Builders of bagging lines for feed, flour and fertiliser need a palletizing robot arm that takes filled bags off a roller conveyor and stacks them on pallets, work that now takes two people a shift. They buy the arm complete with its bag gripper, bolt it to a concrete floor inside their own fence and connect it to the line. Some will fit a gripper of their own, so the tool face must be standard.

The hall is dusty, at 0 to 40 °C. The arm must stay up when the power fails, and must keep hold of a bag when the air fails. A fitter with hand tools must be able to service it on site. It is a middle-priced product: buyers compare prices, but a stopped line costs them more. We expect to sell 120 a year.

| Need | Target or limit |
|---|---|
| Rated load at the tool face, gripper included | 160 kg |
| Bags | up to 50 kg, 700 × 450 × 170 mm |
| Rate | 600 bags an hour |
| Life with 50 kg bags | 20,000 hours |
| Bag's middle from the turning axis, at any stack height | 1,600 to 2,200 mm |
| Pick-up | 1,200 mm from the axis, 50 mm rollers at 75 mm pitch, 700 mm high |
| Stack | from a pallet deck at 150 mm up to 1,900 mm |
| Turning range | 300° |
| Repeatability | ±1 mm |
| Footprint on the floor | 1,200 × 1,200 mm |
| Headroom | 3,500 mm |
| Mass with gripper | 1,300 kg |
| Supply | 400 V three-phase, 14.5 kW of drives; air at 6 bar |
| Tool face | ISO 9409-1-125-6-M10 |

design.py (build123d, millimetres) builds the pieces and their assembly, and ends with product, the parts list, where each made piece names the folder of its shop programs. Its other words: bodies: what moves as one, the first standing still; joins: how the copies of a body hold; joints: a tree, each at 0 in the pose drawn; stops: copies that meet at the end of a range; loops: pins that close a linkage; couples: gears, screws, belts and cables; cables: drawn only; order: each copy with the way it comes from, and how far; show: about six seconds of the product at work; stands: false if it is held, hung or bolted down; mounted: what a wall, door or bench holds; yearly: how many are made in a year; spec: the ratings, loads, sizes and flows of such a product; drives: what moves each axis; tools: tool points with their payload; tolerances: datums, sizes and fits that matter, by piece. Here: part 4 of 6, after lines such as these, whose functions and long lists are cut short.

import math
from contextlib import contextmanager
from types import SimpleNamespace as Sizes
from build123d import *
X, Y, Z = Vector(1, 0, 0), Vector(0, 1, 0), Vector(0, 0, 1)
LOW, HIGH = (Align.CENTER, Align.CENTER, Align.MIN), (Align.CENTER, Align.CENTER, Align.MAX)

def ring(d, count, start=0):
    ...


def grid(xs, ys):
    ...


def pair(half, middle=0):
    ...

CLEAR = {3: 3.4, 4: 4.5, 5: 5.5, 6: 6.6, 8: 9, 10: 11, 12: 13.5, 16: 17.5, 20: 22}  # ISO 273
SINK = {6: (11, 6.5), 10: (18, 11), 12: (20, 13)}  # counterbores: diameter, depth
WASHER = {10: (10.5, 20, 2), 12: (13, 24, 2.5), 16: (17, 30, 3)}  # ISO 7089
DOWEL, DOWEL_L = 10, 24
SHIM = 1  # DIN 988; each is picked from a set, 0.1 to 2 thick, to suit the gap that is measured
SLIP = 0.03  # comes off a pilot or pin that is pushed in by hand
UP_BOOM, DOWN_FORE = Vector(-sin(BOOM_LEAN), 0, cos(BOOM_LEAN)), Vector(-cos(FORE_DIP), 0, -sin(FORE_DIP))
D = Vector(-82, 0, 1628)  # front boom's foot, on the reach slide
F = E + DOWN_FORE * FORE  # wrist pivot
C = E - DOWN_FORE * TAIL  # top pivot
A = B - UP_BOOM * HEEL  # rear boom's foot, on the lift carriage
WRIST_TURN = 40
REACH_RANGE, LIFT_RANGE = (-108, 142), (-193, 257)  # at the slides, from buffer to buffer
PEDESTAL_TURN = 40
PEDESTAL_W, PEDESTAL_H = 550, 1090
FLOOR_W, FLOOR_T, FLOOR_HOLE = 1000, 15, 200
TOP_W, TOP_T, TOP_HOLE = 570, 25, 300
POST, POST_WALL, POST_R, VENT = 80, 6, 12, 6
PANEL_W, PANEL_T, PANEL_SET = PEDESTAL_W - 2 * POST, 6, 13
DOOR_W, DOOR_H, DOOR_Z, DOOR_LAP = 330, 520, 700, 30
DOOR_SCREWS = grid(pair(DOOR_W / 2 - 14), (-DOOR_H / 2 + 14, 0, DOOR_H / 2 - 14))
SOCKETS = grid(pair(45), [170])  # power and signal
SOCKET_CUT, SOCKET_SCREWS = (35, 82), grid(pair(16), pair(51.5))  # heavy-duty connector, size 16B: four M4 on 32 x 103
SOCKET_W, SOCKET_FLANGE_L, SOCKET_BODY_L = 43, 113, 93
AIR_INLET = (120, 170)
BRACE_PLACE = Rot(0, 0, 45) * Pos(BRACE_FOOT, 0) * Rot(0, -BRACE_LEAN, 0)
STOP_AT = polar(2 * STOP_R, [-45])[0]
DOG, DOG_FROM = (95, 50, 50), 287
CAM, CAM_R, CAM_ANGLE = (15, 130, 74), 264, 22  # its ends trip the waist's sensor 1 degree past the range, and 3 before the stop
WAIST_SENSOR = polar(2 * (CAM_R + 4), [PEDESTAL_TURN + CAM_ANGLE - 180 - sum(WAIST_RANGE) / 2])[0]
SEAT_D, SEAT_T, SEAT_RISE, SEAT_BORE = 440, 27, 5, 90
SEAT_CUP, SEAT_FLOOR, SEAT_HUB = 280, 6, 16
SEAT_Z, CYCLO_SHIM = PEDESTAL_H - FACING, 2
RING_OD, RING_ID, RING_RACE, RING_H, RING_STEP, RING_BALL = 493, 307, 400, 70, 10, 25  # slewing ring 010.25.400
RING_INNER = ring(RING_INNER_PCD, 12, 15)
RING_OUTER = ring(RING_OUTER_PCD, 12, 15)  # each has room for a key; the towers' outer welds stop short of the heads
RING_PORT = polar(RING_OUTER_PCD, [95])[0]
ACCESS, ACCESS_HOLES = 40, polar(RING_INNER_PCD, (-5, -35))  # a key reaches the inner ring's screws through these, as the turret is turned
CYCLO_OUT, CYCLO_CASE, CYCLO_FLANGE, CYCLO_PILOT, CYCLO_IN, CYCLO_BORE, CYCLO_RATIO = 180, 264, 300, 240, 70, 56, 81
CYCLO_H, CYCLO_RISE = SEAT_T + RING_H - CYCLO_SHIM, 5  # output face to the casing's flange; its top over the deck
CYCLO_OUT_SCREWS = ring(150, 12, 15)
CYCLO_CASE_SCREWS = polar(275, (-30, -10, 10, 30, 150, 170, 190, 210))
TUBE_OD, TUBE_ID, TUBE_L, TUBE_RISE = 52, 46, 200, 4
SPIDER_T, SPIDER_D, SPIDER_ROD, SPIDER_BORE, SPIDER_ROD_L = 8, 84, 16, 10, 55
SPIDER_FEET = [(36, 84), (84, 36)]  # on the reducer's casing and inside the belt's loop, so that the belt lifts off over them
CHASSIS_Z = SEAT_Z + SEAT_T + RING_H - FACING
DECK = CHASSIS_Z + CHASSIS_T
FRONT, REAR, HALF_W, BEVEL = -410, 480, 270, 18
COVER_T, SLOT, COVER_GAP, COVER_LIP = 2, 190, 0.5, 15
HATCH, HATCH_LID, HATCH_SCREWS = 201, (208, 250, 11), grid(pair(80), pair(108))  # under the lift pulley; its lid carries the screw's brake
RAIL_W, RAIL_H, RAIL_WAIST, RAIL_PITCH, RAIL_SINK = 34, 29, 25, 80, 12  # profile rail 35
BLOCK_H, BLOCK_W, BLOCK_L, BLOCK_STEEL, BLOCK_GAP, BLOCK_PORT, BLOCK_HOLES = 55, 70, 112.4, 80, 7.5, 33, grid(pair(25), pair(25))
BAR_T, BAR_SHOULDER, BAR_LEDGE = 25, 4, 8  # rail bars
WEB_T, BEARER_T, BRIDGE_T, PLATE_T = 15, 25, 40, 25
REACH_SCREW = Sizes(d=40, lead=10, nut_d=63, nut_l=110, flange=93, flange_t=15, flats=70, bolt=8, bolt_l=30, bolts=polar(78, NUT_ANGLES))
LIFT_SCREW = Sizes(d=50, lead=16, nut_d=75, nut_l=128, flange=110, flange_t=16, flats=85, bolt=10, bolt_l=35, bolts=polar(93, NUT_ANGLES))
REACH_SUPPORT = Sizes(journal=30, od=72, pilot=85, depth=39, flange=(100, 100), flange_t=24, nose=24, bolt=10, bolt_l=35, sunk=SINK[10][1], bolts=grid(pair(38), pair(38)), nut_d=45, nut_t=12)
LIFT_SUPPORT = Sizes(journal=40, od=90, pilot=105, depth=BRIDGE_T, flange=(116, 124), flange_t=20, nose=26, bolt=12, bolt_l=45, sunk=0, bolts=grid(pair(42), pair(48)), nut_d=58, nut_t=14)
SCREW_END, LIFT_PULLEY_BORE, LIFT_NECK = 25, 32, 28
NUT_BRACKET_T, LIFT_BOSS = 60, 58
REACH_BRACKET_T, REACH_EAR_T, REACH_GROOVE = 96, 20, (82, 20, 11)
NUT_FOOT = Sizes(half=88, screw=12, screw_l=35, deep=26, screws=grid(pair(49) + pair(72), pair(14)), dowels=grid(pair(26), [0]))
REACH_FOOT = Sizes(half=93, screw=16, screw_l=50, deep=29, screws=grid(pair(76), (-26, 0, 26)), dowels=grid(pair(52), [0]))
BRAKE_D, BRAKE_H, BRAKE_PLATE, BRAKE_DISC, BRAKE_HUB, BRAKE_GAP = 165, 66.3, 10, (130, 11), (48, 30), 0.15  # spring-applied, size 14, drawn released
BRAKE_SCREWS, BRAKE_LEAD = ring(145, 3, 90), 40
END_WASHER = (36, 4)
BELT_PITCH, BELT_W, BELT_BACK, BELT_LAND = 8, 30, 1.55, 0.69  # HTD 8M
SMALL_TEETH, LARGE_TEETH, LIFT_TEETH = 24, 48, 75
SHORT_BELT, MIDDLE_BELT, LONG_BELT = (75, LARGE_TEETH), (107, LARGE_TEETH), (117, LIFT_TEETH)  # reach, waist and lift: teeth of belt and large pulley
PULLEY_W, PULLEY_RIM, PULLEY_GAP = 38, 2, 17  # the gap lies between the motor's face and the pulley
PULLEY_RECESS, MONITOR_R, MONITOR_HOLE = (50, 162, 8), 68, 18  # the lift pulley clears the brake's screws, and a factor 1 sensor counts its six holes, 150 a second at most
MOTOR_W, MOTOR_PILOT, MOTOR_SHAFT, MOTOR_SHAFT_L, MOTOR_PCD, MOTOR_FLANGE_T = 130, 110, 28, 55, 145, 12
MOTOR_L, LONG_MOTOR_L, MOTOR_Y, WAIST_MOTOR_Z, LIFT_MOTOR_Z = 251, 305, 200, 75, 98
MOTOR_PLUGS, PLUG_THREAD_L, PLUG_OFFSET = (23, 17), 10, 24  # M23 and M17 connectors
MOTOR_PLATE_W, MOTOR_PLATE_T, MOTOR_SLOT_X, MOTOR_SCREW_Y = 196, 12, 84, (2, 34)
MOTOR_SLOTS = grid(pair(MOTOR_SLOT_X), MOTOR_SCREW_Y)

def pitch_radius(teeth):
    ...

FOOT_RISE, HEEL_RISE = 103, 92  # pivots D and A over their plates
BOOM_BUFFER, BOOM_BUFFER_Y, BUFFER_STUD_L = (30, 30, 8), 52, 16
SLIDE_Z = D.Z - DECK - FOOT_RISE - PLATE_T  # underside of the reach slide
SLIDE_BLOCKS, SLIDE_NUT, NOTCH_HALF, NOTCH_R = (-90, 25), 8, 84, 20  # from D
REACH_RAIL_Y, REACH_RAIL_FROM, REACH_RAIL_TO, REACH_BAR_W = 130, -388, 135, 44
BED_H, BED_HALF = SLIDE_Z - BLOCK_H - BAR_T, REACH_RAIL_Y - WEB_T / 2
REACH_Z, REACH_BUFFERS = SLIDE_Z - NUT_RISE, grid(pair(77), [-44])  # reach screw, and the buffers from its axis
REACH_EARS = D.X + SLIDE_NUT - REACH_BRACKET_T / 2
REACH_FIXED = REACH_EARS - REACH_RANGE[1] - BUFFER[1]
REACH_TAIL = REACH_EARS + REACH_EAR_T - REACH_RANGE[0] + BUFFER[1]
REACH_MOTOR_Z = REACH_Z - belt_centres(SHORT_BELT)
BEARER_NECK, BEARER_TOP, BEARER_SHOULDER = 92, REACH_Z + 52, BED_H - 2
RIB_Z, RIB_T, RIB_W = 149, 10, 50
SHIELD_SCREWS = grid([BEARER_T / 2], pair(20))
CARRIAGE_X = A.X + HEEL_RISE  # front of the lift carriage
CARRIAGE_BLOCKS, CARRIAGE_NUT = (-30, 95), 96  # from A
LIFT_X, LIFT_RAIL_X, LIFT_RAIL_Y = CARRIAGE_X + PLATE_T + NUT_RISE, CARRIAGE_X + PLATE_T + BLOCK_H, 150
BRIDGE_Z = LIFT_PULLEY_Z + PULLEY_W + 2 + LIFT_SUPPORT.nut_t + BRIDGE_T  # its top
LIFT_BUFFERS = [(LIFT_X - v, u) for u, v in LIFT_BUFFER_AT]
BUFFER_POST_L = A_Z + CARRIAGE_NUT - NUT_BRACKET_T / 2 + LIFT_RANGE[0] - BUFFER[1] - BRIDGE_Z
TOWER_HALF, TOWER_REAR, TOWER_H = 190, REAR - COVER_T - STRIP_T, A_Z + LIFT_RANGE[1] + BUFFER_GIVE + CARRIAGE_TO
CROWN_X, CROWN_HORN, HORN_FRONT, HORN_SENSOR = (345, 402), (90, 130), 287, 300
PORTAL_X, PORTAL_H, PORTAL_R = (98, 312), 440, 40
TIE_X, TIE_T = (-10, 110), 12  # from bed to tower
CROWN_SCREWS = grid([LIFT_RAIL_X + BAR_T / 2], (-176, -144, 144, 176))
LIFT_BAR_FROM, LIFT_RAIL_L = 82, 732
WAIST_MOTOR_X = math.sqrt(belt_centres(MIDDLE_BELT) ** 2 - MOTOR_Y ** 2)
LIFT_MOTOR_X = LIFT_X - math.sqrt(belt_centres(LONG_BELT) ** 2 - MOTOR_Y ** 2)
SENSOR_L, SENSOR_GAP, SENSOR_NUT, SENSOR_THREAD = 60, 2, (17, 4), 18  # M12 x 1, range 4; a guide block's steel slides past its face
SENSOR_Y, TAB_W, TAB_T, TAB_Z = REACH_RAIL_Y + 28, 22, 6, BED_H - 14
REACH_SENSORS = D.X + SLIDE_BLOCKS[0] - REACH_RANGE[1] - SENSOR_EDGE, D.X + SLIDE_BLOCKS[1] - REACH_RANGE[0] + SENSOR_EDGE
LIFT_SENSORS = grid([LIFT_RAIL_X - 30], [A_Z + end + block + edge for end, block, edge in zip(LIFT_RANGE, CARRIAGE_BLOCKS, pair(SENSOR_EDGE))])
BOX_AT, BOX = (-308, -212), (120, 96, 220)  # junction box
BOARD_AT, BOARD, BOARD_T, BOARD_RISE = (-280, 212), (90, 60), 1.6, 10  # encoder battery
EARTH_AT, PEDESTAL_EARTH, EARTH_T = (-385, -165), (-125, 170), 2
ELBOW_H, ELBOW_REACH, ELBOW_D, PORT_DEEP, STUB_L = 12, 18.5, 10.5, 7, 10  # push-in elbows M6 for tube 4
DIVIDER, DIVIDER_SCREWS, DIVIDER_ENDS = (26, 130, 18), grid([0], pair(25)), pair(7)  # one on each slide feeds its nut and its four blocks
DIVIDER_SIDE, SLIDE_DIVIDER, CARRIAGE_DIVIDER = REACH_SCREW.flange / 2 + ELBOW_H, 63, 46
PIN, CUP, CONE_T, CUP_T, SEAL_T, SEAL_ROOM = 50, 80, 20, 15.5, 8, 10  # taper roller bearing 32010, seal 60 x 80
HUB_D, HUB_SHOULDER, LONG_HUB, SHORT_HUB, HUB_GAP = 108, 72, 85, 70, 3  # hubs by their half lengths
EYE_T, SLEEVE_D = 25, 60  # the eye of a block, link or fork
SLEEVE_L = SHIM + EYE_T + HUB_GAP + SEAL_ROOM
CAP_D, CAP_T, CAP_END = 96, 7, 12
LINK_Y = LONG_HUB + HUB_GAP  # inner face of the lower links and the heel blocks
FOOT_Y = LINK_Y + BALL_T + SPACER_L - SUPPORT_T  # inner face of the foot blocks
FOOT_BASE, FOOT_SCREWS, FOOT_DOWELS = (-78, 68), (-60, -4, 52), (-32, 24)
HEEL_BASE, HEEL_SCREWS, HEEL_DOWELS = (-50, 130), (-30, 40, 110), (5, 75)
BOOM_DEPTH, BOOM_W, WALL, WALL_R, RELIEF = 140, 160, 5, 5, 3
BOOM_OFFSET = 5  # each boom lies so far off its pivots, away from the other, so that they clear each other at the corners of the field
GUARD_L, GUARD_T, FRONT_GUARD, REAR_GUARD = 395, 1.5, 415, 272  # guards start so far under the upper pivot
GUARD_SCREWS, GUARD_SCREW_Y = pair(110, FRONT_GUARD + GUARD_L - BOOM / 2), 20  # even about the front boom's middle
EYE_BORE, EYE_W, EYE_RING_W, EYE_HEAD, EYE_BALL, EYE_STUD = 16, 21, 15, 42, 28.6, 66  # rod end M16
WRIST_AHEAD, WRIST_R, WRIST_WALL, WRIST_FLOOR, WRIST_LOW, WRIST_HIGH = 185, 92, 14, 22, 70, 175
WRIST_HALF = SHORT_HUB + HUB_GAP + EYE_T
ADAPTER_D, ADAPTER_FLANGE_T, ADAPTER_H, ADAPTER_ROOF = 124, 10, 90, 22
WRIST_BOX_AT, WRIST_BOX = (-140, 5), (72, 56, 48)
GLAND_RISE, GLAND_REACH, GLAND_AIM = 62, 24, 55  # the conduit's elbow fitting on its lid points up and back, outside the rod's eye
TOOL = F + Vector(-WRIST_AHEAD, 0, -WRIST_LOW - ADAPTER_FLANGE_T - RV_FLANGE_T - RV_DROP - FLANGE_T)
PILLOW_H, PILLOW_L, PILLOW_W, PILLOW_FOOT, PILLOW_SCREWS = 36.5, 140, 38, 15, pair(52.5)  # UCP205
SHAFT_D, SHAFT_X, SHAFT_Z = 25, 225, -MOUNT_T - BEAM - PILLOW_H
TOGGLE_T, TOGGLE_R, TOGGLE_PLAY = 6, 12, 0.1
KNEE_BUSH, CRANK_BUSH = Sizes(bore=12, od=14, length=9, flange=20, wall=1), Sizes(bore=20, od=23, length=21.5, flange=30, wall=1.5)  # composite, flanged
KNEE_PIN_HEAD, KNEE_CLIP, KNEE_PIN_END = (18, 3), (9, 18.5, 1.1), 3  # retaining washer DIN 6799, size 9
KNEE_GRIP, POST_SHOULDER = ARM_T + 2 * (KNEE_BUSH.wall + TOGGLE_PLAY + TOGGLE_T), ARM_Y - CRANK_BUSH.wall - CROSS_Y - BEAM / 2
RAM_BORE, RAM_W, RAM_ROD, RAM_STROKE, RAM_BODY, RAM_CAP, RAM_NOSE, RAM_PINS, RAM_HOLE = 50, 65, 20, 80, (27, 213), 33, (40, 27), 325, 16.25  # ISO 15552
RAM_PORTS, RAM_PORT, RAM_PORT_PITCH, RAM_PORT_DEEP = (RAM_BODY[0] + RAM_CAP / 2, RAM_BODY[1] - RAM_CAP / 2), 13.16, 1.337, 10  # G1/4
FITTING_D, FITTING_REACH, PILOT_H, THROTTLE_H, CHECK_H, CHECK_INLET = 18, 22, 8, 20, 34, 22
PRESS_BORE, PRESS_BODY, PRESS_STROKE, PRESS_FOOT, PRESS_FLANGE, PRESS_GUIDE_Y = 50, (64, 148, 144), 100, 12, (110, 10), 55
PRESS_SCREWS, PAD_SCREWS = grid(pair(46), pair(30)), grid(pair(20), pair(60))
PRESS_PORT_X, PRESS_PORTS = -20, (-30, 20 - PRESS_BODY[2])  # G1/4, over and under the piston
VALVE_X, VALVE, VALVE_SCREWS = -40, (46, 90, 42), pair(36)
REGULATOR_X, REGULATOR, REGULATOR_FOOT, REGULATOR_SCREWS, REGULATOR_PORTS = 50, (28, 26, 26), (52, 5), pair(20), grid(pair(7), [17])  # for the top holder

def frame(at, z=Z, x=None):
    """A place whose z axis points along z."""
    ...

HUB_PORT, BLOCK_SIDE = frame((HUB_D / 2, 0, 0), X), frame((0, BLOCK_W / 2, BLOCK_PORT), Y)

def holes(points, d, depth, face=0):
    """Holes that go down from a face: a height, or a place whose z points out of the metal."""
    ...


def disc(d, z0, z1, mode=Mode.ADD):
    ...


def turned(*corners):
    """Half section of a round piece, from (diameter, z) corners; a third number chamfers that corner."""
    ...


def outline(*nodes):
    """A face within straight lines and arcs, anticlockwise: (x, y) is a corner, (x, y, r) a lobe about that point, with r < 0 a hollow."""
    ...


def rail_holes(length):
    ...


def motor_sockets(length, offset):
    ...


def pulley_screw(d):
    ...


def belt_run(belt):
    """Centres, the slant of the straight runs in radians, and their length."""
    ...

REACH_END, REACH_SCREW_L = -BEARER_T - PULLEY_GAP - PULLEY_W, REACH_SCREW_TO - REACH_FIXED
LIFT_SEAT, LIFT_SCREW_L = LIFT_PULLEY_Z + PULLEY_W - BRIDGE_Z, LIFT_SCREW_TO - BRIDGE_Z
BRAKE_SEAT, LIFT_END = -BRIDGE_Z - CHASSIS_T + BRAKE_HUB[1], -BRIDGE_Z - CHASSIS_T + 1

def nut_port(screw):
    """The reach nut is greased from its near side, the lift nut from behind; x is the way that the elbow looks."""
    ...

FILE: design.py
def make_base_socket():
    with BuildPart() as socket_:
        with BuildSketch():
            RectangleRounded(SOCKET_W, SOCKET_FLANGE_L, 4)
        extrude(amount=5)
        with BuildSketch():
            RectangleRounded(SOCKET_W, SOCKET_BODY_L, 6)
        extrude(amount=29)
        Box(SOCKET_CUT[0] - 2, SOCKET_CUT[1] - 4, 24, align=HIGH)
        with Locations((0, 0, 29)):
            Box(SOCKET_CUT[0] - 2, SOCKET_CUT[1] - 4, 16, align=HIGH, mode=Mode.SUBTRACT)
        holes(SOCKET_SCREWS, CLEAR[4], 5, 5)
    return socket_.part


def make_air_inlet():
    with BuildPart() as inlet:
        with BuildSketch():
            RegularPolygon(11, 6, major_radius=False)
        extrude(amount=8)
        revolve(turned((0, -22), (16, -22, 1), (16, 26, 1), (0, 26)), Axis.Z)
        disc(8, -22, 26, Mode.SUBTRACT)
    return inlet.part


def make_board_standoff():
    with BuildPart() as standoff:
        with BuildSketch():
            RegularPolygon(2.75, 6, major_radius=False)
        extrude(amount=BOARD_RISE)
        disc(3, -6, 0)
        holes([(0, 0)], 3, 7, BOARD_RISE)
    return standoff.part


def make_pillow_block():
    """Its foot lies on z = 0, the shaft along y."""
    with BuildPart() as housing:
        with BuildSketch():
            RectangleRounded(PILLOW_L, PILLOW_W, 10)
        extrude(amount=PILLOW_FOOT)
        extrude(Plane.XZ * outline((-40, 2), (40, 2), (0, PILLOW_H, 34)), amount=11, both=True)
        with Locations(frame((0, 0, PILLOW_H), Y)):
            Cylinder(17.1, 2 * PILLOW_W, mode=Mode.SUBTRACT)
            Cylinder(22.1, 12.1, mode=Mode.SUBTRACT)
        holes(grid(PILLOW_SCREWS, [0]), CLEAR[10], PILLOW_FOOT, PILLOW_FOOT)
    return housing.part


def make_pillow_ring():
    with BuildPart() as inner:
        revolve(turned((SHAFT_D, -14), (34, -14), (34, -6), (44, -6), (44, 6), (34, 6), (34, 20), (SHAFT_D, 20)), Axis.Z)
        holes([(0, 0)], 6, 8, frame((17, 0, 15.5), X))
    return inner.part


def ram_eye(z, toward):
    with Locations((0, 0, z)):
        Cylinder(EYE_HEAD / 2, EYE_RING_W, rotation=(90, 0, 0))
        with Locations((0, 0, toward * 22)):
            Box(22, EYE_RING_W, 16)
        Sphere(EYE_BALL / 2 + 0.03, mode=Mode.SUBTRACT)


def make_ram_barrel():
    """Its rear eye is at the origin, the rod points to +z. Each cap has an air cushion."""
    (start, end), (nose, nose_l) = RAM_BODY, RAM_NOSE
    with BuildPart() as barrel:
        for width, z0, z1 in ((RAM_W, start - 10, start + RAM_CAP), (RAM_W - 2, start + RAM_CAP, end - RAM_CAP), (RAM_W, end - RAM_CAP, end)):
            with BuildSketch(Plane.XY.offset(z0)):
                RectangleRounded(width, width, 6)
            extrude(amount=z1 - z0)
        disc(nose, end, end + nose_l)
        disc(RAM_BORE, start + RAM_CAP, end - RAM_CAP, Mode.SUBTRACT)
        disc(RAM_ROD + 0.2, end - RAM_CAP, end + nose_l, Mode.SUBTRACT)
        ram_eye(0, 1)
        for port in ram_ports():
            holes([(0, 0)], RAM_PORT, RAM_PORT_DEEP, port)
    return barrel.part


def ram_ports():
    """On the barrel's top; x looks to the front."""
    return [frame((RAM_W / 2, 0, z), X, Z) for z in RAM_PORTS]


def make_port_fitting(height, inlet, pilot_way):
    """A banjo with a throttle screw on top; its inlet looks along x, its pilot branch along the given way."""
    with BuildPart() as fitting:
        revolve(turned((0, -8), (RAM_PORT, -8, 0.6), (RAM_PORT, 0), (FITTING_D, 0), (FITTING_D, height - 4, 1), (8, height - 4), (8, height, 0.5), (0, height)), Axis.Z)
        for d, z, way in ((11, inlet, X), (8, PILOT_H, pilot_way)):
            with Locations(frame((0, 0, z), way)):
                Cylinder(d / 2, FITTING_REACH, align=LOW)
    return fitting.part


def make_check_valve():
    """Keeps the air behind the piston until the other line is pressed, and then meters it out as the jaw opens or the top holder rises."""
    return make_port_fitting(CHECK_H, CHECK_INLET, X)


def make_ram_throttle():
    """Meters the air out as the jaw shuts or the top holder comes down."""
    return make_port_fitting(THROTTLE_H, PILOT_H, -X)


def make_ram_rod():
    start, piston, shoulder = RAM_BODY[0] + RAM_CAP, RAM_BODY[1] - RAM_CAP - RAM_STROKE, RAM_PINS - 72
    with BuildPart() as rod:
        revolve(turned((0, start), (RAM_BORE - 0.2, start), (RAM_BORE - 0.2, piston), (RAM_ROD, piston), (RAM_ROD, shoulder), (24, shoulder, 1), (24, shoulder + 16, 1), (21, shoulder + 16), (21, RAM_PINS - 28, 3), (0, RAM_PINS - 28)), Axis.Z)
        ram_eye(RAM_PINS, -1)
    return rod.part


def make_flanged_bush(size):
    """Its flange seats on z = 0."""
    with BuildPart() as bush:
        revolve(turned((size.bore, size.wall - size.length), (size.od, size.wall - size.length, 0.4), (size.od, 0), (size.flange, 0), (size.flange, size.wall), (size.bore, size.wall, 0.5)), Axis.Z)
    return bush.part


def make_toggle_pin():
    """Its head bears on z = 0."""
    (head, head_t), (groove, _, clip_t), d = KNEE_PIN_HEAD, KNEE_CLIP, KNEE_BUSH.bore - SLIP
    near, far = -KNEE_GRIP - TOGGLE_PLAY, -KNEE_GRIP - TOGGLE_PLAY - clip_t - 0.05
    with BuildPart() as pin:
        revolve(turned((0, far - KNEE_PIN_END), (d, far - KNEE_PIN_END, 1), (d, far), (groove, far), (groove, near), (d, near), (d, 0), (head, 0), (head, head_t, 0.5), (0, head_t)), Axis.Z)
    return pin.part


def make_toggle_clip():
    """Open toward x."""
    groove, od, t = KNEE_CLIP
    with BuildPart() as clip:
        with BuildSketch():
            Circle(od / 2)
            Circle(groove / 2, mode=Mode.SUBTRACT)
            Rectangle(od, 0.85 * groove, align=(Align.MIN, Align.CENTER), mode=Mode.SUBTRACT)
        extrude(amount=t)
    return clip.part


def regulator_ports():
    return [frame((x, REGULATOR[1] / 2, z), Y) for x, z in REGULATOR_PORTS]


def make_holder_regulator():
    length, width, height = REGULATOR
    with BuildPart() as regulator:
        Box(REGULATOR_FOOT[0], width, REGULATOR_FOOT[1], align=LOW)
        Box(length, width, height, align=LOW)
        with Locations(*regulator_ports()):
            Cylinder(5.5, STUB_L, align=LOW)
        with Locations(frame((0, -width / 2, height / 2), -Y)):  # knob
            Cylinder(10, 18, align=LOW)
        holes(grid(REGULATOR_SCREWS, [0]), CLEAR[5], REGULATOR_FOOT[1], REGULATOR_FOOT[1])
    return regulator.part


def press_ports():
    """In the cylinder's near side; x is the way that a fitting's inlet looks."""
    return [frame((PRESS_PORT_X, -PRESS_BODY[1] / 2, z), -Y, way) for z, way in zip(PRESS_PORTS, (X, -X))]


def make_press_body():
    """Guided cylinder; it hangs by its flange from z = 0."""
    w, length, height = PRESS_BODY
    with BuildPart() as body:
        Box(w, length, height, align=HIGH)
        chamfer(body.edges().filter_by(Axis.Z), 2)
        Box(PRESS_FLANGE[0], length, PRESS_FLANGE[1], align=HIGH)
        holes(grid([0], pair(PRESS_GUIDE_Y)), 20.1, height - 14, frame((0, 0, -height), -Z))
        holes([(0, 0)], 20.1, 20, frame((0, 0, -height), -Z))
        disc(PRESS_BORE, 14 - height, 14 - height + 16 + PRESS_STROKE, Mode.SUBTRACT)
        holes(PRESS_SCREWS, CLEAR[8], PRESS_FLANGE[1])
        for port in press_ports():
            holes([(0, 0)], RAM_PORT, RAM_PORT_DEEP, port)
    return body.part


def make_press_foot():
    w, length, height = PRESS_BODY
    top = 30 - height + PRESS_STROKE
    with BuildPart() as foot:
        with Locations((0, 0, -height - 1)):
            Box(w - 4, length - 2, PRESS_FOOT, align=HIGH)
            with Locations(*grid([0], pair(PRESS_GUIDE_Y))):
                Cylinder(10, height - 15, align=LOW)
        disc(20, -height - 1, top)
        disc(PRESS_BORE - 0.2, top - 16, top)
        holes(PAD_SCREWS, 6, PRESS_FOOT, -height - 1)
    return foot.part


def make_valve_block():
    w, length, height = VALVE
    with BuildPart() as block:
        Box(length, w, 14, align=LOW)
        with Locations(*grid((-18, 0, 18), [0])):
            Box(16, w, height, align=LOW)
        holes(grid(VALVE_SCREWS, [0]), CLEAR[5], 14, 14)
    return block.part


# ================================================================ where each copy goes, and in which order
spots, bodies, joins, order, fasteners = {}, {"base": []}, [], [], {}
open_steps = [order]
SCREW_STANDARDS = {"Screw": "ISO4762", "Button screw": "ISO7380", "Set screw": "ISO4026", "Hex screw": "ISO4017"}


def place(piece, body, spot):
    spots.setdefault(piece, []).append(spot)
    name = f"{piece}-{len(spots[piece])}"
    bodies.setdefault(body, []).append(name)
    return name


def put(way, travel, *names, **words):
    move = {"path": [Vector(p) for p in way]} if isinstance(way, list) else {"from": Vector(way).normalized(), "travel": travel} if way is not None else {}
    open_steps[-1].append({"put": list(names), **move, **words})
    return names


def fit(piece, body, spot, way=None, travel=120, **words):
    return put(way, travel, place(piece, body, spot), **words)[0]


@contextmanager
def aside(name, way=None, travel=200):
    """Built on the bench first, then put in as one."""
    open_steps.append([])
    yield
    steps = open_steps.pop()
    open_steps[-1].append({"group": name, "steps": steps})
    put(way, travel, "@" + name)


def point(spot, x=0, y=0, z=0):
    return (spot * Pos(x, y, z)).position


def axis_of(spot):
    return point(spot, z=1) - spot.position


def fastener(d, length, body, spot, kind="Screw"):
    piece = f"{kind} M{d}x{length}"
    fasteners[piece] = f"{SCREW_STANDARDS[kind]} M{d}x{length}"
    return place(piece, body, spot)


def screws(d, length, body, face, points=((0, 0),), kind="Screw", travel=None, then=None):
    """Their heads bear on a face whose z points out of the work; then: a second move, where the straight way out is barred."""
    travel = travel or length + 3
    return put([axis_of(face) * travel, then] if then else axis_of(face), travel, *[fastener(d, length, body, face * Pos(*p), kind) for p in points])


def join(how, one, *others):
    joins.extend([one, other, how] for other in others)


def over(spot, z):
    return spot * Pos(0, 0, z)


def under(spot, z=0):
    return spot * Pos(0, 0, z) * Rot(180, 0, 0)


def link_frame(at, along):
    """x runs along the link, y to its back, z to the far side."""
    return frame(at, Y, along)

def fit_pedestal():
    base = Rot(0, 0, PEDESTAL_TURN)
    sides = [base * Rot(0, 0, 90 * k) for k in range(4)]
    floor = fit("Floor plate", "base", base)
    corner = (PEDESTAL_W - POST) / 2
    posts = put(Z, 50, *[place("Post", "base", side * Pos(corner, -corner, FLOOR_T)) for side in sides])
    join("weld", floor, *posts)
    faces = [side * frame((0, PANEL_SET + PANEL_T - PEDESTAL_W / 2, FLOOR_T), -Y) for side in sides]
    stop = base * Pos(*STOP_AT, PEDESTAL_H)
    with aside("top plate", Z, 120):
        top = fit("Top plate", "base", over(base, PEDESTAL_H - TOP_T))
        stop_post = fit("Stop post", "base", stop, Z, 40)
        join("weld", top, stop_post, fit("Waist cam", "base", base * Rot(0, 0, CAM_ANGLE) * Pos(CAM_R, 0, PEDESTAL_H), Z, 20))
    join("weld", top, *posts)
    for k, piece in enumerate(("Panel", "Socket panel", "Door panel", "Panel")):
        join("weld", fit(piece, "base", faces[k], axis_of(faces[k]), 60), floor, top, posts[k], posts[k - 1])
    for side, post in zip(sides, posts):
        quarter = side * Rot(0, 0, -90) * Pos(0, 0, FLOOR_T)
        join("weld", fit("Brace", "base", quarter * BRACE_PLACE, point(side, 1, -1), 150), post, floor)
    panel = over(faces[1], PANEL_T)
    for at in SOCKETS:
        fit("Base socket", "base", panel * Pos(*at), axis_of(panel), 40)
        screws(4, 10, "base", panel * Pos(*at, 5), SOCKET_SCREWS)
    fit("Air inlet", "base", panel * Pos(*AIR_INLET), axis_of(panel), 40)
    inside = lambda at: under(faces[1] * Pos(*at))
    through_door = lambda at: [axis_of(panel) * -30, Z * (FLOOR_T + DOOR_Z) - point(inside(at), z=30), axis_of(faces[2]) * PEDESTAL_W]
    fit("Fine jam nut M16", "base", inside(AIR_INLET), through_door(AIR_INLET))
    fit("Earth lug", "base", inside(PEDESTAL_EARTH), through_door(PEDESTAL_EARTH))
    put(through_door(PEDESTAL_EARTH), 0, fastener(6, 8, "base", over(inside(PEDESTAL_EARTH), EARTH_T)))
    door = faces[2] * Pos(0, DOOR_Z, PANEL_T)
    fit("Door", "base", door, axis_of(door), 30)
    screws(6, 8, "base", over(door, COVER_T), DOOR_SCREWS, "Button screw")
    join("press", stop_post, fit("Stop sleeve", "base", stop, Z, 80))

    seat = over(base, SEAT_Z)
    with aside("waist reducer on its seat", Z, 40):
        fit("Turntable seat", "base", seat)
        put(Z, 50, place("Waist reducer output", "base", seat), place("Waist reducer casing", "turret", Pos(seat.position)),
            place("Waist reducer input", "waist input", Pos(seat.position) * Rot(0, 0, pulley_turns(WAIST_BELT, MIDDLE_BELT)[1])))
        screws(12, 35, "base", under(seat, -SEAT_HUB), CYCLO_OUT_SCREWS)
    put(Z, 180, place("Slewing ring inner", "base", over(seat, SEAT_T)), place("Slewing ring outer", "turret", Pos(0, 0, SEAT_Z + SEAT_T)))
    screws(16, 90, "base", over(seat, SEAT_T + RING_H - RING_STEP - 17), RING_INNER)
    fit("Reducer shim", "turret", Pos(0, 0, SEAT_Z + CYCLO_H), Z, 120)
    return panel


# each belt's place: the motor's axis in the belt's middle plane, x toward the large pulley
BELT_DROP = PULLEY_GAP + PULLEY_W / 2
WAIST_MOTOR, LIFT_MOTOR = Pos(WAIST_MOTOR_X, MOTOR_Y, DECK + WAIST_MOTOR_Z), Pos(LIFT_MOTOR_X, -MOTOR_Y, DECK + LIFT_MOTOR_Z)
REACH_MOTOR = frame((REACH_FIXED - BEARER_T, 0, DECK + REACH_MOTOR_Z), X)
WAIST_BELT = frame(point(WAIST_MOTOR, z=-BELT_DROP), Z, (-WAIST_MOTOR_X, -MOTOR_Y, 0))
LIFT_BELT = frame(point(LIFT_MOTOR, z=-BELT_DROP), Z, (LIFT_X - LIFT_MOTOR_X, MOTOR_Y, 0))
REACH_BELT = frame(point(REACH_MOTOR, z=-BELT_DROP), X, Z)
REACH_DRIVE, LIFT_DRIVE = frame((REACH_FIXED, 0, DECK + REACH_Z), X), Pos(LIFT_X, 0, DECK + BRIDGE_Z)
REACH_BRACKET = frame((REACH_EARS + REACH_BRACKET_T, 0, DECK + REACH_Z), -X, -Y)
LIFT_BRACKET = frame((LIFT_X, 0, A.Z + CARRIAGE_NUT + NUT_BRACKET_T / 2), -Z, -Y)
WRIST_AXIS = Pos(F + Vector(-WRIST_AHEAD, 0, -WRIST_LOW - ADAPTER_FLANGE_T))
JUNCTION = Pos(*BOX_AT, DECK)
DISTRIBUTOR = frame(F + Vector(WRIST_BOX_AT[0], -WRIST_HALF, WRIST_BOX_AT[1]), -Y)
WRIST_GLAND = over(DISTRIBUTOR, WRIST_BOX[2]) * Rot(0, 0, GLAND_AIM)
GRIPPER = Pos(TOOL) * Rot(0, 0, WRIST_TURN)
JAW_AXIS = point(GRIPPER, y=1) - TOOL
EARTH = Pos(*EARTH_AT, DECK) * Rot(0, 0, -90)
SLIDE, CARRIAGE = Pos(D.X, 0, DECK + SLIDE_Z), frame((CARRIAGE_X + PLATE_T, 0, A.Z), -X, Z)
DIVIDERS = {"reach slide": SLIDE * Pos(SLIDE_DIVIDER, 0, PLATE_T), "lift carriage": under(CARRIAGE * Pos(CARRIAGE_DIVIDER, 0))}
BRAKE = Pos(LIFT_X, 0, CHASSIS_Z)
MOTORS = {  # piece, its face, the face of its plate, its length, how far its plugs lie off the middle, and its belt's place and size
    "waist": Sizes(piece="Waist motor", face=WAIST_MOTOR, plate=WAIST_MOTOR, length=LONG_MOTOR_L, offset=PLUG_OFFSET, belt=WAIST_BELT, size=MIDDLE_BELT),
    "lift": Sizes(piece="Lift motor", face=LIFT_MOTOR, plate=LIFT_MOTOR * Rot(0, 0, 180), length=LONG_MOTOR_L, offset=-PLUG_OFFSET, belt=LIFT_BELT, size=LONG_BELT),
    "reach": Sizes(piece="Motor", face=REACH_MOTOR, plate=REACH_MOTOR * Rot(0, 0, 180), length=MOTOR_L, offset=0, belt=REACH_BELT, size=SHORT_BELT),
}


def pulley_turns(belt, size):
    """Angles at which the small and the large pulley's grooves take the belt's teeth, from the x of their shafts' places."""
    _, slant, run = belt_run(size)
    along = point(belt, 1) - belt.position
    start = math.pi / 2 - slant + (math.atan2(along.Y, along.X) if axis_of(belt).Z > 0.5 else math.pi / 2)
    return math.degrees(start + BELT_PITCH / 2 / pitch_radius(SMALL_TEETH)), math.degrees(start - (BELT_PITCH / 2 - run) % BELT_PITCH / pitch_radius(size[1]))


def fit_turret_frame():
    deck = Pos(0, 0, DECK)
    with aside("turret frame", Z, 120):
        chassis = fit("Chassis", "turret", Pos(0, 0, CHASSIS_Z))
        join("weld", chassis, fit("Stop dog", "turret", Pos(-DOG_FROM - DOG[0] / 2, 0, CHASSIS_Z - DOG[2]), -Z, 30))
        beds = put(Z, 30, *[place("Bed web", "turret", frame((0, y + WEB_T / 2, DECK), -Y)) for y in pair(REACH_RAIL_Y)])
        bearer = fit("Front bearer", "turret", frame((REACH_FIXED - BEARER_T, 0, DECK), X), -X, 80)
        join("weld", chassis, *beds, bearer)
        join("weld", bearer, *beds)
        join("weld", fit("Bearer rib", "turret", Pos(REACH_FIXED, 0, DECK + RIB_Z), Z, 150), bearer, *beds)
        join("weld", fit("Tail bearer", "turret", frame((REACH_TAIL, 0, DECK), X), Z, 100), *beds)
        towers = put(Z, 30, *[place("Tower web", "turret", frame((0, y + WEB_T / 2, DECK), -Y)) for y in pair(TOWER_HALF + WEB_T / 2)])
        join("weld", chassis, *towers)
        for bed, tower, tie, rail in zip(beds, towers, (under(deck, TAB_Z + TIE_T), over(deck, TAB_Z)), reach_rails()):
            join("weld", fit("Bed tie", "turret", tie, -X, 140), bed, tower)
            join("weld", bed, fit("Reach rail bar", "turret", rail, Z, 30))
        join("weld", beds[1], fit("Sensor tab", "turret", Pos(REACH_SENSORS[0], SENSOR_Y, DECK + TAB_Z), Y, 40))
        bars = [fit("Lift rail bar", "turret", rail, X, 120) for rail in lift_rails()]
        for bar, tower in zip(bars, towers):
            join("weld", bar, tower)
        bridge = fit("Bridge", "turret", over(deck, BRIDGE_Z - BRIDGE_T), X, 200)
        join("weld", bridge, *towers, *bars, *put(Z, 30, *[place("Buffer post", "turret", deck * Pos(*at, BRIDGE_Z)) for at in LIFT_BUFFERS]))
        for piece, plate, height in (("Motor foot", MOTORS["waist"].plate, WAIST_MOTOR_Z), ("Lift motor foot", MOTORS["lift"].plate, LIFT_MOTOR_Z)):
            join("weld", chassis, *put(Z, 30, *[place(piece, "turret", plate * Pos(x, 0, -height)) for x in pair(MOTOR_SLOT_X)]))
        join("weld", chassis, *put(Z, 30, *[place("Front strip", "turret", frame((FRONT + COVER_T, y, DECK), X)) for y in pair(SLOT)]))
        for tower, y in zip(towers, pair(SLOT)):
            join("weld", fit("Rear strip", "turret", frame((TOWER_REAR, y, DECK), X), X, 30), tower, chassis)
        lift = fit_lift_axis()
    screws(16, 50, "turret", deck, RING_OUTER, travel=TOWER_H)
    screws(12, 30, "turret", over(deck, -SINK[12][1]), CYCLO_CASE_SCREWS, travel=48)
    join("press", chassis, *put(Z, 20, *[place("Hole plug", "turret", deck * Pos(*at)) for at in ACCESS_HOLES]))
    fit_elbow("ring", "turret", frame((*RING_PORT, DECK), Z, -Y))
    fit_limit_switch("waist", deck * Pos(*WAIST_SENSOR), DECK - PEDESTAL_H - CAM[2])
    return lift


def reach_rails():
    return [frame(((REACH_RAIL_FROM + REACH_RAIL_TO) / 2, side * REACH_RAIL_Y, DECK + BED_H + BAR_T), Z, X * side) for side in (-1, 1)]


def lift_rails():
    return [frame((LIFT_RAIL_X, side * LIFT_RAIL_Y, DECK + (LIFT_BAR_FROM + TOWER_H) / 2), -X, Z * side) for side in (-1, 1)]


def fit_pulley(piece, body, spot, bore, way, travel):
    """On its key, held by a set screw."""
    pulley = fit(piece, body, spot, way, travel)
    screws(6, 8, body, spot * pulley_screw(bore + 16), kind="Set screw", travel=pitch_radius(LARGE_TEETH) - bore / 2 + 6)
    return pulley


def fit_end_washer(body, end):
    """On a shaft's end, whose z points away from the shaft."""
    fit("End washer", body, end, axis_of(end), 20)
    screws(8, 20, body, over(end, END_WASHER[1]), kind="Button screw")


def fit_belt(piece, axis):
    """Endless, and slipped by hand over the large pulley's open side, before the motor is screwed down."""
    return fit(piece, "turret", MOTORS[axis].belt, in_place="threaded")


def fit_motor(axis, way, travel=0):
    motor, body = MOTORS[axis], axis + " rotor"
    shaft = frame(motor.face.position, axis_of(motor.face)) * Rot(0, 0, pulley_turns(motor.belt, motor.size)[0])
    with aside(axis + " motor", way, travel):
        fit("Motor plate", "turret", over(motor.plate, -MOTOR_PLATE_T))
        put(axis_of(shaft), 70, place(motor.piece + " stator", "turret", motor.face), place(motor.piece + " rotor", body, shaft))
        screws(8, 20, "turret", over(motor.face, MOTOR_FLANGE_T), ring(MOTOR_PCD, 4, 45))
        pulley = fit_pulley("Small pulley", body, over(shaft, -MOTOR_SHAFT_L), MOTOR_SHAFT, -axis_of(shaft), 50)
        if axis != "reach":
            fit_end_washer(body, under(shaft, -MOTOR_SHAFT_L))
    return pulley


def tension_belt(axis, belt, small, large):
    """The motor is drawn out, screwed down and plugged in."""
    motor = MOTORS[axis]
    face = motor.plate if axis != "reach" else over(motor.plate, -MOTOR_PLATE_T) * Rot(0, 180, 0)
    put(axis_of(face), 20, *[place("Washer M10", "turret", face * Pos(*p)) for p in MOTOR_SLOTS])
    screws(10, 30, "turret", over(face, WASHER[10][2]), MOTOR_SLOTS)
    for plug, socket_ in zip(("Power plug", "Encoder plug"), motor_sockets(motor.length, motor.offset)):
        fit(plug, "turret", motor.face * socket_, axis_of(motor.face * socket_), 90)
    couples.append({"follows": axis + " motor", "drive": large[0], "between": [small, large[1]], "belt": belt})


def fit_elbow(name, body, port):
    fit("Grease elbow", body, port, axis_of(port), 8)
    grease_mouths[name] = point(port, ELBOW_REACH, 0, ELBOW_H)


def fit_divider(body):
    fit("Grease divider", body, DIVIDERS[body], axis_of(DIVIDERS[body]), 20)
    screws(5, 25, body, over(DIVIDERS[body], DIVIDER[2]), DIVIDER_SCREWS)


def fit_ball_screw(axis, body, screw, unit, names, drive, bracket, way):
    """Fixed bearing, screw with its nut and bracket, and lock nut; names: the pieces of bearing, bracket and lock nut."""
    along, screw_body, (support, holder, lock_nut) = axis_of(drive), axis + " screw", names
    turned_drive = drive * Rot(0, 0, pulley_turns(MOTORS[axis].belt, MOTORS[axis].size)[1])
    put(along, 50, place(support, "turret", drive), place(support + " rings", screw_body, drive))
    screws(unit.bolt, unit.bolt_l, "turret", over(drive, unit.flange_t - unit.sunk), unit.bolts, travel=unit.bolt_l + unit.sunk + 3, then=way[-1] if unit.sunk else None)
    with aside(axis + " screw", way):
        spindle, nut = put(None, 0, place(f"{axis.title()} ball screw", screw_body, turned_drive), place(f"{axis.title()} ball nut", body, bracket))
        holder = fit(holder, body, bracket, axis_of(bracket), 700)
        screws(screw.bolt, screw.bolt_l, body, under(bracket, -screw.flange_t), screw.bolts)
        fit_elbow(axis + " nut", body, bracket * nut_port(screw))
    fit(lock_nut, screw_body, over(drive, -unit.depth - unit.nut_t), -along, 130)
    couples.append({"follows": axis + " screw", "drive": axis, "ratio": 360 / screw.lead * (1 if axis == "reach" else -1), "between": [spindle, nut], "unit": True})
    return turned_drive, holder


def fit_buffers(piece, face, points):
    """On a face that looks at what they stop."""
    return put(axis_of(face), 20, *[place(piece, "turret", face * Pos(*p)) for p in points])[0]


def fit_limit_switch(name, seat, reach, nut=None, then=(), piece="Limit switch"):
    """Screwed into a face whose z points away from its target, set to its gap, and locked; reach: from that face to the target; then: the nut's further way out."""
    switch, nut = under(seat, SENSOR_GAP - reach), nut or seat
    fit(piece, "turret", switch, axis_of(seat), reach + 4)
    fit("Switch nut", "turret", nut, [axis_of(nut) * 20, *then])
    switch_tails[name] = point(switch, z=-SENSOR_L)


def fit_bracket_dowels(plate, body, face, at, foot):
    """They take the screw's thrust from the nut bracket into the plate."""
    join("press", plate, *put(-axis_of(face), 20, *[place("Dowel 10x24", body, face * Pos(at + v, u, -DOWEL_L / 2)) for u, v in foot.dowels]))


def fit_shaft_block(piece, plate, body, at, y, up, along, rise, screws_at, dowels):
    """Dowelled to its plate and screwed from behind."""
    block = frame(at + Y * y, along.cross(up), along) * Pos(0, 0, -EYE_T / 2)
    base = frame(at + Y * y - up * rise, up, along)
    pins = put(up, 20, *[place("Dowel 10x24", body, base * Pos(x, 0, -DOWEL_L / 2)) for x in dowels])
    join("press", plate, *pins)
    fit(piece, body, block, up, 30)
    screws(12, 30, body, under(base, SINK[12][1] - PLATE_T), grid(screws_at, [0]))


def fit_rails(piece, rails, length):
    for rail in rails:
        fit(piece, "turret", rail, axis_of(rail), 40)
        screws(8, 35, "turret", over(rail, RAIL_H - RAIL_SINK), rail_holes(length), travel=70, then=Z * TOWER_H)


def fit_screw_brake(shaft):
    """On the screw itself, so that the arm is held without belt, pulley and motor."""
    with aside("screw brake", -Z, 90):
        lid = fit("Hatch lid", "turret", over(BRAKE, -HATCH_LID[2]))
        put(Z, 20, place("Screw brake", "turret", BRAKE), place("Screw brake rotor", "lift screw", over(shaft, BRAKE_SEAT - BRAKE_HUB[1])))
        screws(8, 80, "turret", over(BRAKE, BRAKE_H), BRAKE_SCREWS)
    outside = under(BRAKE, -HATCH_LID[2])
    screws(8, 30, "turret", outside, HATCH_SCREWS, "Button screw")
    fit_end_washer("lift screw", under(shaft, BRAKE_SEAT - BRAKE_HUB[1]))
    join("press", lid, fit("Hole plug", "turret", outside, -Z, 20))


def fit_lift_axis():
    deck, body = Pos(0, 0, DECK), "lift carriage"
    fit_rails("Lift rail", lift_rails(), LIFT_RAIL_L)
    for side, z in grid((-1, 1), CARRIAGE_BLOCKS):
        block = frame((LIFT_RAIL_X, side * LIFT_RAIL_Y, A.Z + z), -X, Z * -side)
        fit("Guide block", body, block, Z, 560)
        fit_elbow((body, side, z), body, frame((block * BLOCK_SIDE).position, Y * -side, Z * math.copysign(1, CARRIAGE_DIVIDER - z)))
    for name, (x, z) in zip(("carriage low", "carriage high"), LIFT_SENSORS):
        fit_limit_switch(name, frame((x, -TOWER_HALF - WEB_T, DECK + z), -Y), TOWER_HALF + WEB_T - LIFT_RAIL_Y - BLOCK_W / 2)
    monitor = LIFT_DRIVE * Pos(MONITOR_R, 0)
    fit_limit_switch("belt", monitor, -LIFT_SEAT, under(monitor, -BRIDGE_T), piece="Belt sensor")
    buffers = [fit_buffers("Slide buffer", over(deck, BRIDGE_Z + BUFFER_POST_L), LIFT_BUFFERS)]
    shaft, bracket = fit_ball_screw("lift", body, LIFT_SCREW, LIFT_SUPPORT, ("Lift support", "Nut bracket", "Lift bearing nut"), LIFT_DRIVE, LIFT_BRACKET, [(0, 0, 860)])
    pulley = fit("Lift pulley", "lift screw", over(shaft, LIFT_SEAT - PULLEY_W), -Z, 120)
    fit("Bearing nut", "lift screw", over(shaft, LIFT_SEAT - PULLEY_W - REACH_SUPPORT.nut_t), -Z, 80)
    belt = fit_belt("Long belt", "lift")
    fit_screw_brake(shaft)
    with aside("crown", Z, 80):
        crown = over(deck, TOWER_H)
        fit("Crown", "turret", crown)
        buffers.append(fit_buffers("Slide buffer", under(crown), LIFT_BUFFERS))
        fit_buffers("Boom buffer", crown * frame((CROWN_X[0], 0, BEARER_T / 2), -X), grid(pair(BOOM_BUFFER_Y), [0]))
        fit_limit_switch("boom", crown * frame((HORN_SENSOR, -CROWN_HORN[1], BEARER_T / 2), -Y), CROWN_HORN[1] - BOOM_W / 2)
    screws(12, 45, "turret", over(crown, BEARER_T), CROWN_SCREWS)
    with aside(body, -X, 60):
        plate = fit("Carriage plate", body, CARRIAGE)
        fit_bracket_dowels(plate, body, CARRIAGE, CARRIAGE_NUT, NUT_FOOT)
        for y in pair(LINK_Y + EYE_T / 2):
            fit_shaft_block("Heel block", plate, body, A, y, -X, Z, HEEL_RISE, HEEL_SCREWS, HEEL_DOWELS)
        fit_divider(body)
    screws(8, 35, body, over(CARRIAGE, PLATE_T), [(x + u, y + v) for x, y in grid(CARRIAGE_BLOCKS, pair(LIFT_RAIL_Y)) for u, v in BLOCK_HOLES], travel=200)
    screws(NUT_FOOT.screw, NUT_FOOT.screw_l, body, over(CARRIAGE, PLATE_T - SINK[NUT_FOOT.screw][1]), [(CARRIAGE_NUT + v, u) for u, v in NUT_FOOT.screws], travel=200)  # 85 Nm
    stops.extend({"joint": "lift", "at": at, "between": [buffer, bracket]} for buffer, at in zip(buffers, LIFT_RANGE))
    return belt, ("lift screw", pulley)


def fit_waist_input():
    """All of it passes through the chassis's pilot hole."""
    pulley = Pos(0, 0, DECK + WAIST_MOTOR_Z - PULLEY_GAP - PULLEY_W) * Rot(0, 0, pulley_turns(WAIST_BELT, MIDDLE_BELT)[1])
    pulley = fit_pulley("Waist pulley", "waist input", pulley, CYCLO_IN, Z, 60)
    casing = Pos(0, 0, DECK + CYCLO_RISE)
    put(Z, 70, *[place("Support rod", "turret", casing * Pos(*p)) for p in SPIDER_FEET])
    spider = over(casing, SPIDER_ROD_L)
    with aside("hollow shaft", Z, 220):
        plate = fit("Seat plate", "turret", spider)
        tube = fit("Hollow shaft", "turret", over(spider, SPIDER_T + TUBE_RISE - TUBE_L), -Z, 30)
        join("weld", plate, tube)
    screws(8, 80, "turret", over(spider, SPIDER_T), SPIDER_FEET)
    join("press", tube, fit("Cable grommet", "turret", over(spider, SPIDER_T + TUBE_RISE), Z, 30))
    return "waist input", pulley


def fit_reach_axis():
    body = "reach slide"
    small = fit_motor("reach", -X, 320)
    fit_rails("Reach rail", reach_rails(), REACH_RAIL_TO - REACH_RAIL_FROM)
    buffers = [fit_buffers("Slide buffer", REACH_DRIVE, REACH_BUFFERS)]
    shaft, bracket = fit_ball_screw("reach", body, REACH_SCREW, REACH_SUPPORT, ("Fixed support", "Reach bracket", "Bearing nut"), REACH_DRIVE, REACH_BRACKET, [(112, 0, 0), (0, 0, 200)])
    large = fit_pulley("Large pulley", "reach screw", over(shaft, REACH_END), SCREW_END, -X, 90)
    tension_belt("reach", fit_belt("Short belt", "reach"), small, ("reach screw", large))
    buffers.append(fit_buffers("Slide buffer", frame((REACH_TAIL, 0, DECK + REACH_Z), -X, -Y), REACH_BUFFERS))
    for side, x in grid((-1, 1), SLIDE_BLOCKS):
        block = frame((D.X + x, side * REACH_RAIL_Y, DECK + BED_H + BAR_T), Z, X * side)
        fit("Guide block", body, block, [(REACH_RAIL_TO - D.X - x + BLOCK_L / 2 + 4, 0, 0), (0, 2 * side * REACH_RAIL_Y, 0)])
        fit_elbow((body, side, x), body, frame((block * BLOCK_SIDE).position, Y * side, Z))
    for name, x, clear in zip(("slide out", "slide in"), REACH_SENSORS, (REACH_SENSORS[0] + 20, sum(PORTAL_X) / 2)):
        fit_limit_switch(name, frame((x, SENSOR_Y, DECK + TAB_Z), -Z), BED_H + BAR_T + BLOCK_GAP - TAB_Z, then=[X * (clear - x), Y * SENSOR_Y])
    roof = Pos(REACH_FIXED - BEARER_T, 0, DECK + BEARER_TOP)
    fit("Screw cover", "turret", roof, Z, 40)
    screws(5, 10, "turret", over(roof, COVER_T), SHIELD_SCREWS, "Button screw")
    with aside(body, Z, 60):
        plate = fit("Slide plate", body, SLIDE)
        fit_bracket_dowels(plate, body, SLIDE, SLIDE_NUT, REACH_FOOT)
        for piece, y in zip(("Horned block", "Foot block"), pair(FOOT_Y + EYE_T / 2)):
            fit_shaft_block(piece, plate, body, D, y, Z, X, FOOT_RISE, FOOT_SCREWS, FOOT_DOWELS)
    screws(8, 35, body, over(SLIDE, PLATE_T), [(x + u, y + v) for x, y in grid(SLIDE_BLOCKS, pair(REACH_RAIL_Y)) for u, v in BLOCK_HOLES])
    screws(REACH_FOOT.screw, REACH_FOOT.screw_l, body, over(SLIDE, PLATE_T), [(SLIDE_NUT + v, u) for u, v in REACH_FOOT.screws])  # 280 Nm
    fit_divider(body)
    stops.extend({"joint": "reach", "at": at, "between": [buffer, bracket]} for buffer, at in zip(buffers, REACH_RANGE[::-1]))


def fit_nipple(hub, body):
    fit("Grease nipple", body, hub * HUB_PORT, axis_of(hub * HUB_PORT), 12)


def fit_bearings(hub, at, half, body, pin_body):
    """Two opposed taper roller bearings with their seals, whose lips look outward: they keep dust out, and let spent grease pass."""
    for side in (-1, 1):
        seat = frame(at + Y * side * (half - SEAL_ROOM - CONE_T), Y * side)
        cup, _ = put(Y * side, 50, place("Pivot cup", body, seat), place("Pivot cone", pin_body, seat))
        join("press", hub, cup, fit("Pivot seal", body, under(seat, CONE_T + SEAL_ROOM), Y * side, 30))


def fit_cap(at, half, side, body):
    face = frame(at + Y * side * (half + SHIM), Y * side)
    put(Y * side, 20, place("Pin shim", body, over(face, -CAP_END - SHIM)), place("Cap shim", body, over(face, -SHIM)))
    fit("Pivot cap", body, face, Y * side, SLEEVE_L + 6)
    screws(12, 30, body, over(face, CAP_T - SINK[12][1]))


def fit_pin(piece, at, half, body, support=0):
    fit(piece, body, frame(at - Y * (half + support - CAP_END), Y), -Y, 2 * half + 10)
    for side in (-1, 1):
        if support:
            fit("Support ring", body, frame(at + Y * side * half, Y * side), Y * side, 20)
        fit_cap(at, half + support, side, body)

def fit_boom(body, foot, halves, length, bulkheads, pivots, guard):
    """Welds a boom, and screws its guards on; pivots: (place, body of the pin)."""
    rear = body == "rear boom"
    boom = link_frame(foot, UP_BOOM) * Pos(0, BOOM_OFFSET if rear else -BOOM_OFFSET)
    near = fit(halves[0], body, over(boom, -BOOM_W / 2))
    far = fit(halves[1], body, under(boom, BOOM_W / 2) if rear else boom * Pos(length, 0, BOOM_W / 2) * Rot(0, 180, 0), Y, 30)
    join("weld", near, far)
    for x, way, depth in ((bulkheads[0], -1, bulkheads[0]), (length - bulkheads[1], 1, bulkheads[1])):
        join("weld", fit("Boom bulkhead", body, boom * frame((x, 0, 0), X * -way), UP_BOOM * way, depth + 100), near, far)
    seats = [frame(at, Y, -UP_BOOM if at == A else UP_BOOM.cross(Y)) for at, _ in pivots]  # x is the way that the nipple looks
    hubs = [fit("Boom hub", body, seat, -Y, 180) for seat in seats]
    for hub in hubs:
        join("weld", hub, near, far)
    if rear:
        for half, side in ((near, -1), (far, 1)):
            join("weld", half, fit("Fork boss", body, frame(C + Y * side * (SHORT_HUB + HUB_GAP), Y * side), Y * side, 40))
    for hub, seat, (at, pin_body) in zip(hubs, seats, pivots):
        fit_bearings(hub, at, LONG_HUB, body, pin_body)
        fit_nipple(seat, body)
    start = boom * Pos(length - guard - GUARD_L, 0, 0)
    for side, spot in ((-1, over(start, -BOOM_W / 2 - GUARD_T)), (1, under(start, BOOM_W / 2 + GUARD_T))):
        fit("Boom guard", body, spot, Y * side, 100)
    for side in (-1, 1):
        screws(5, 8, body, start * frame((0, side * (BOOM_DEPTH / 2 + GUARD_T), 0), Y * side), grid(GUARD_SCREWS, pair(GUARD_SCREW_Y)), "Button screw")
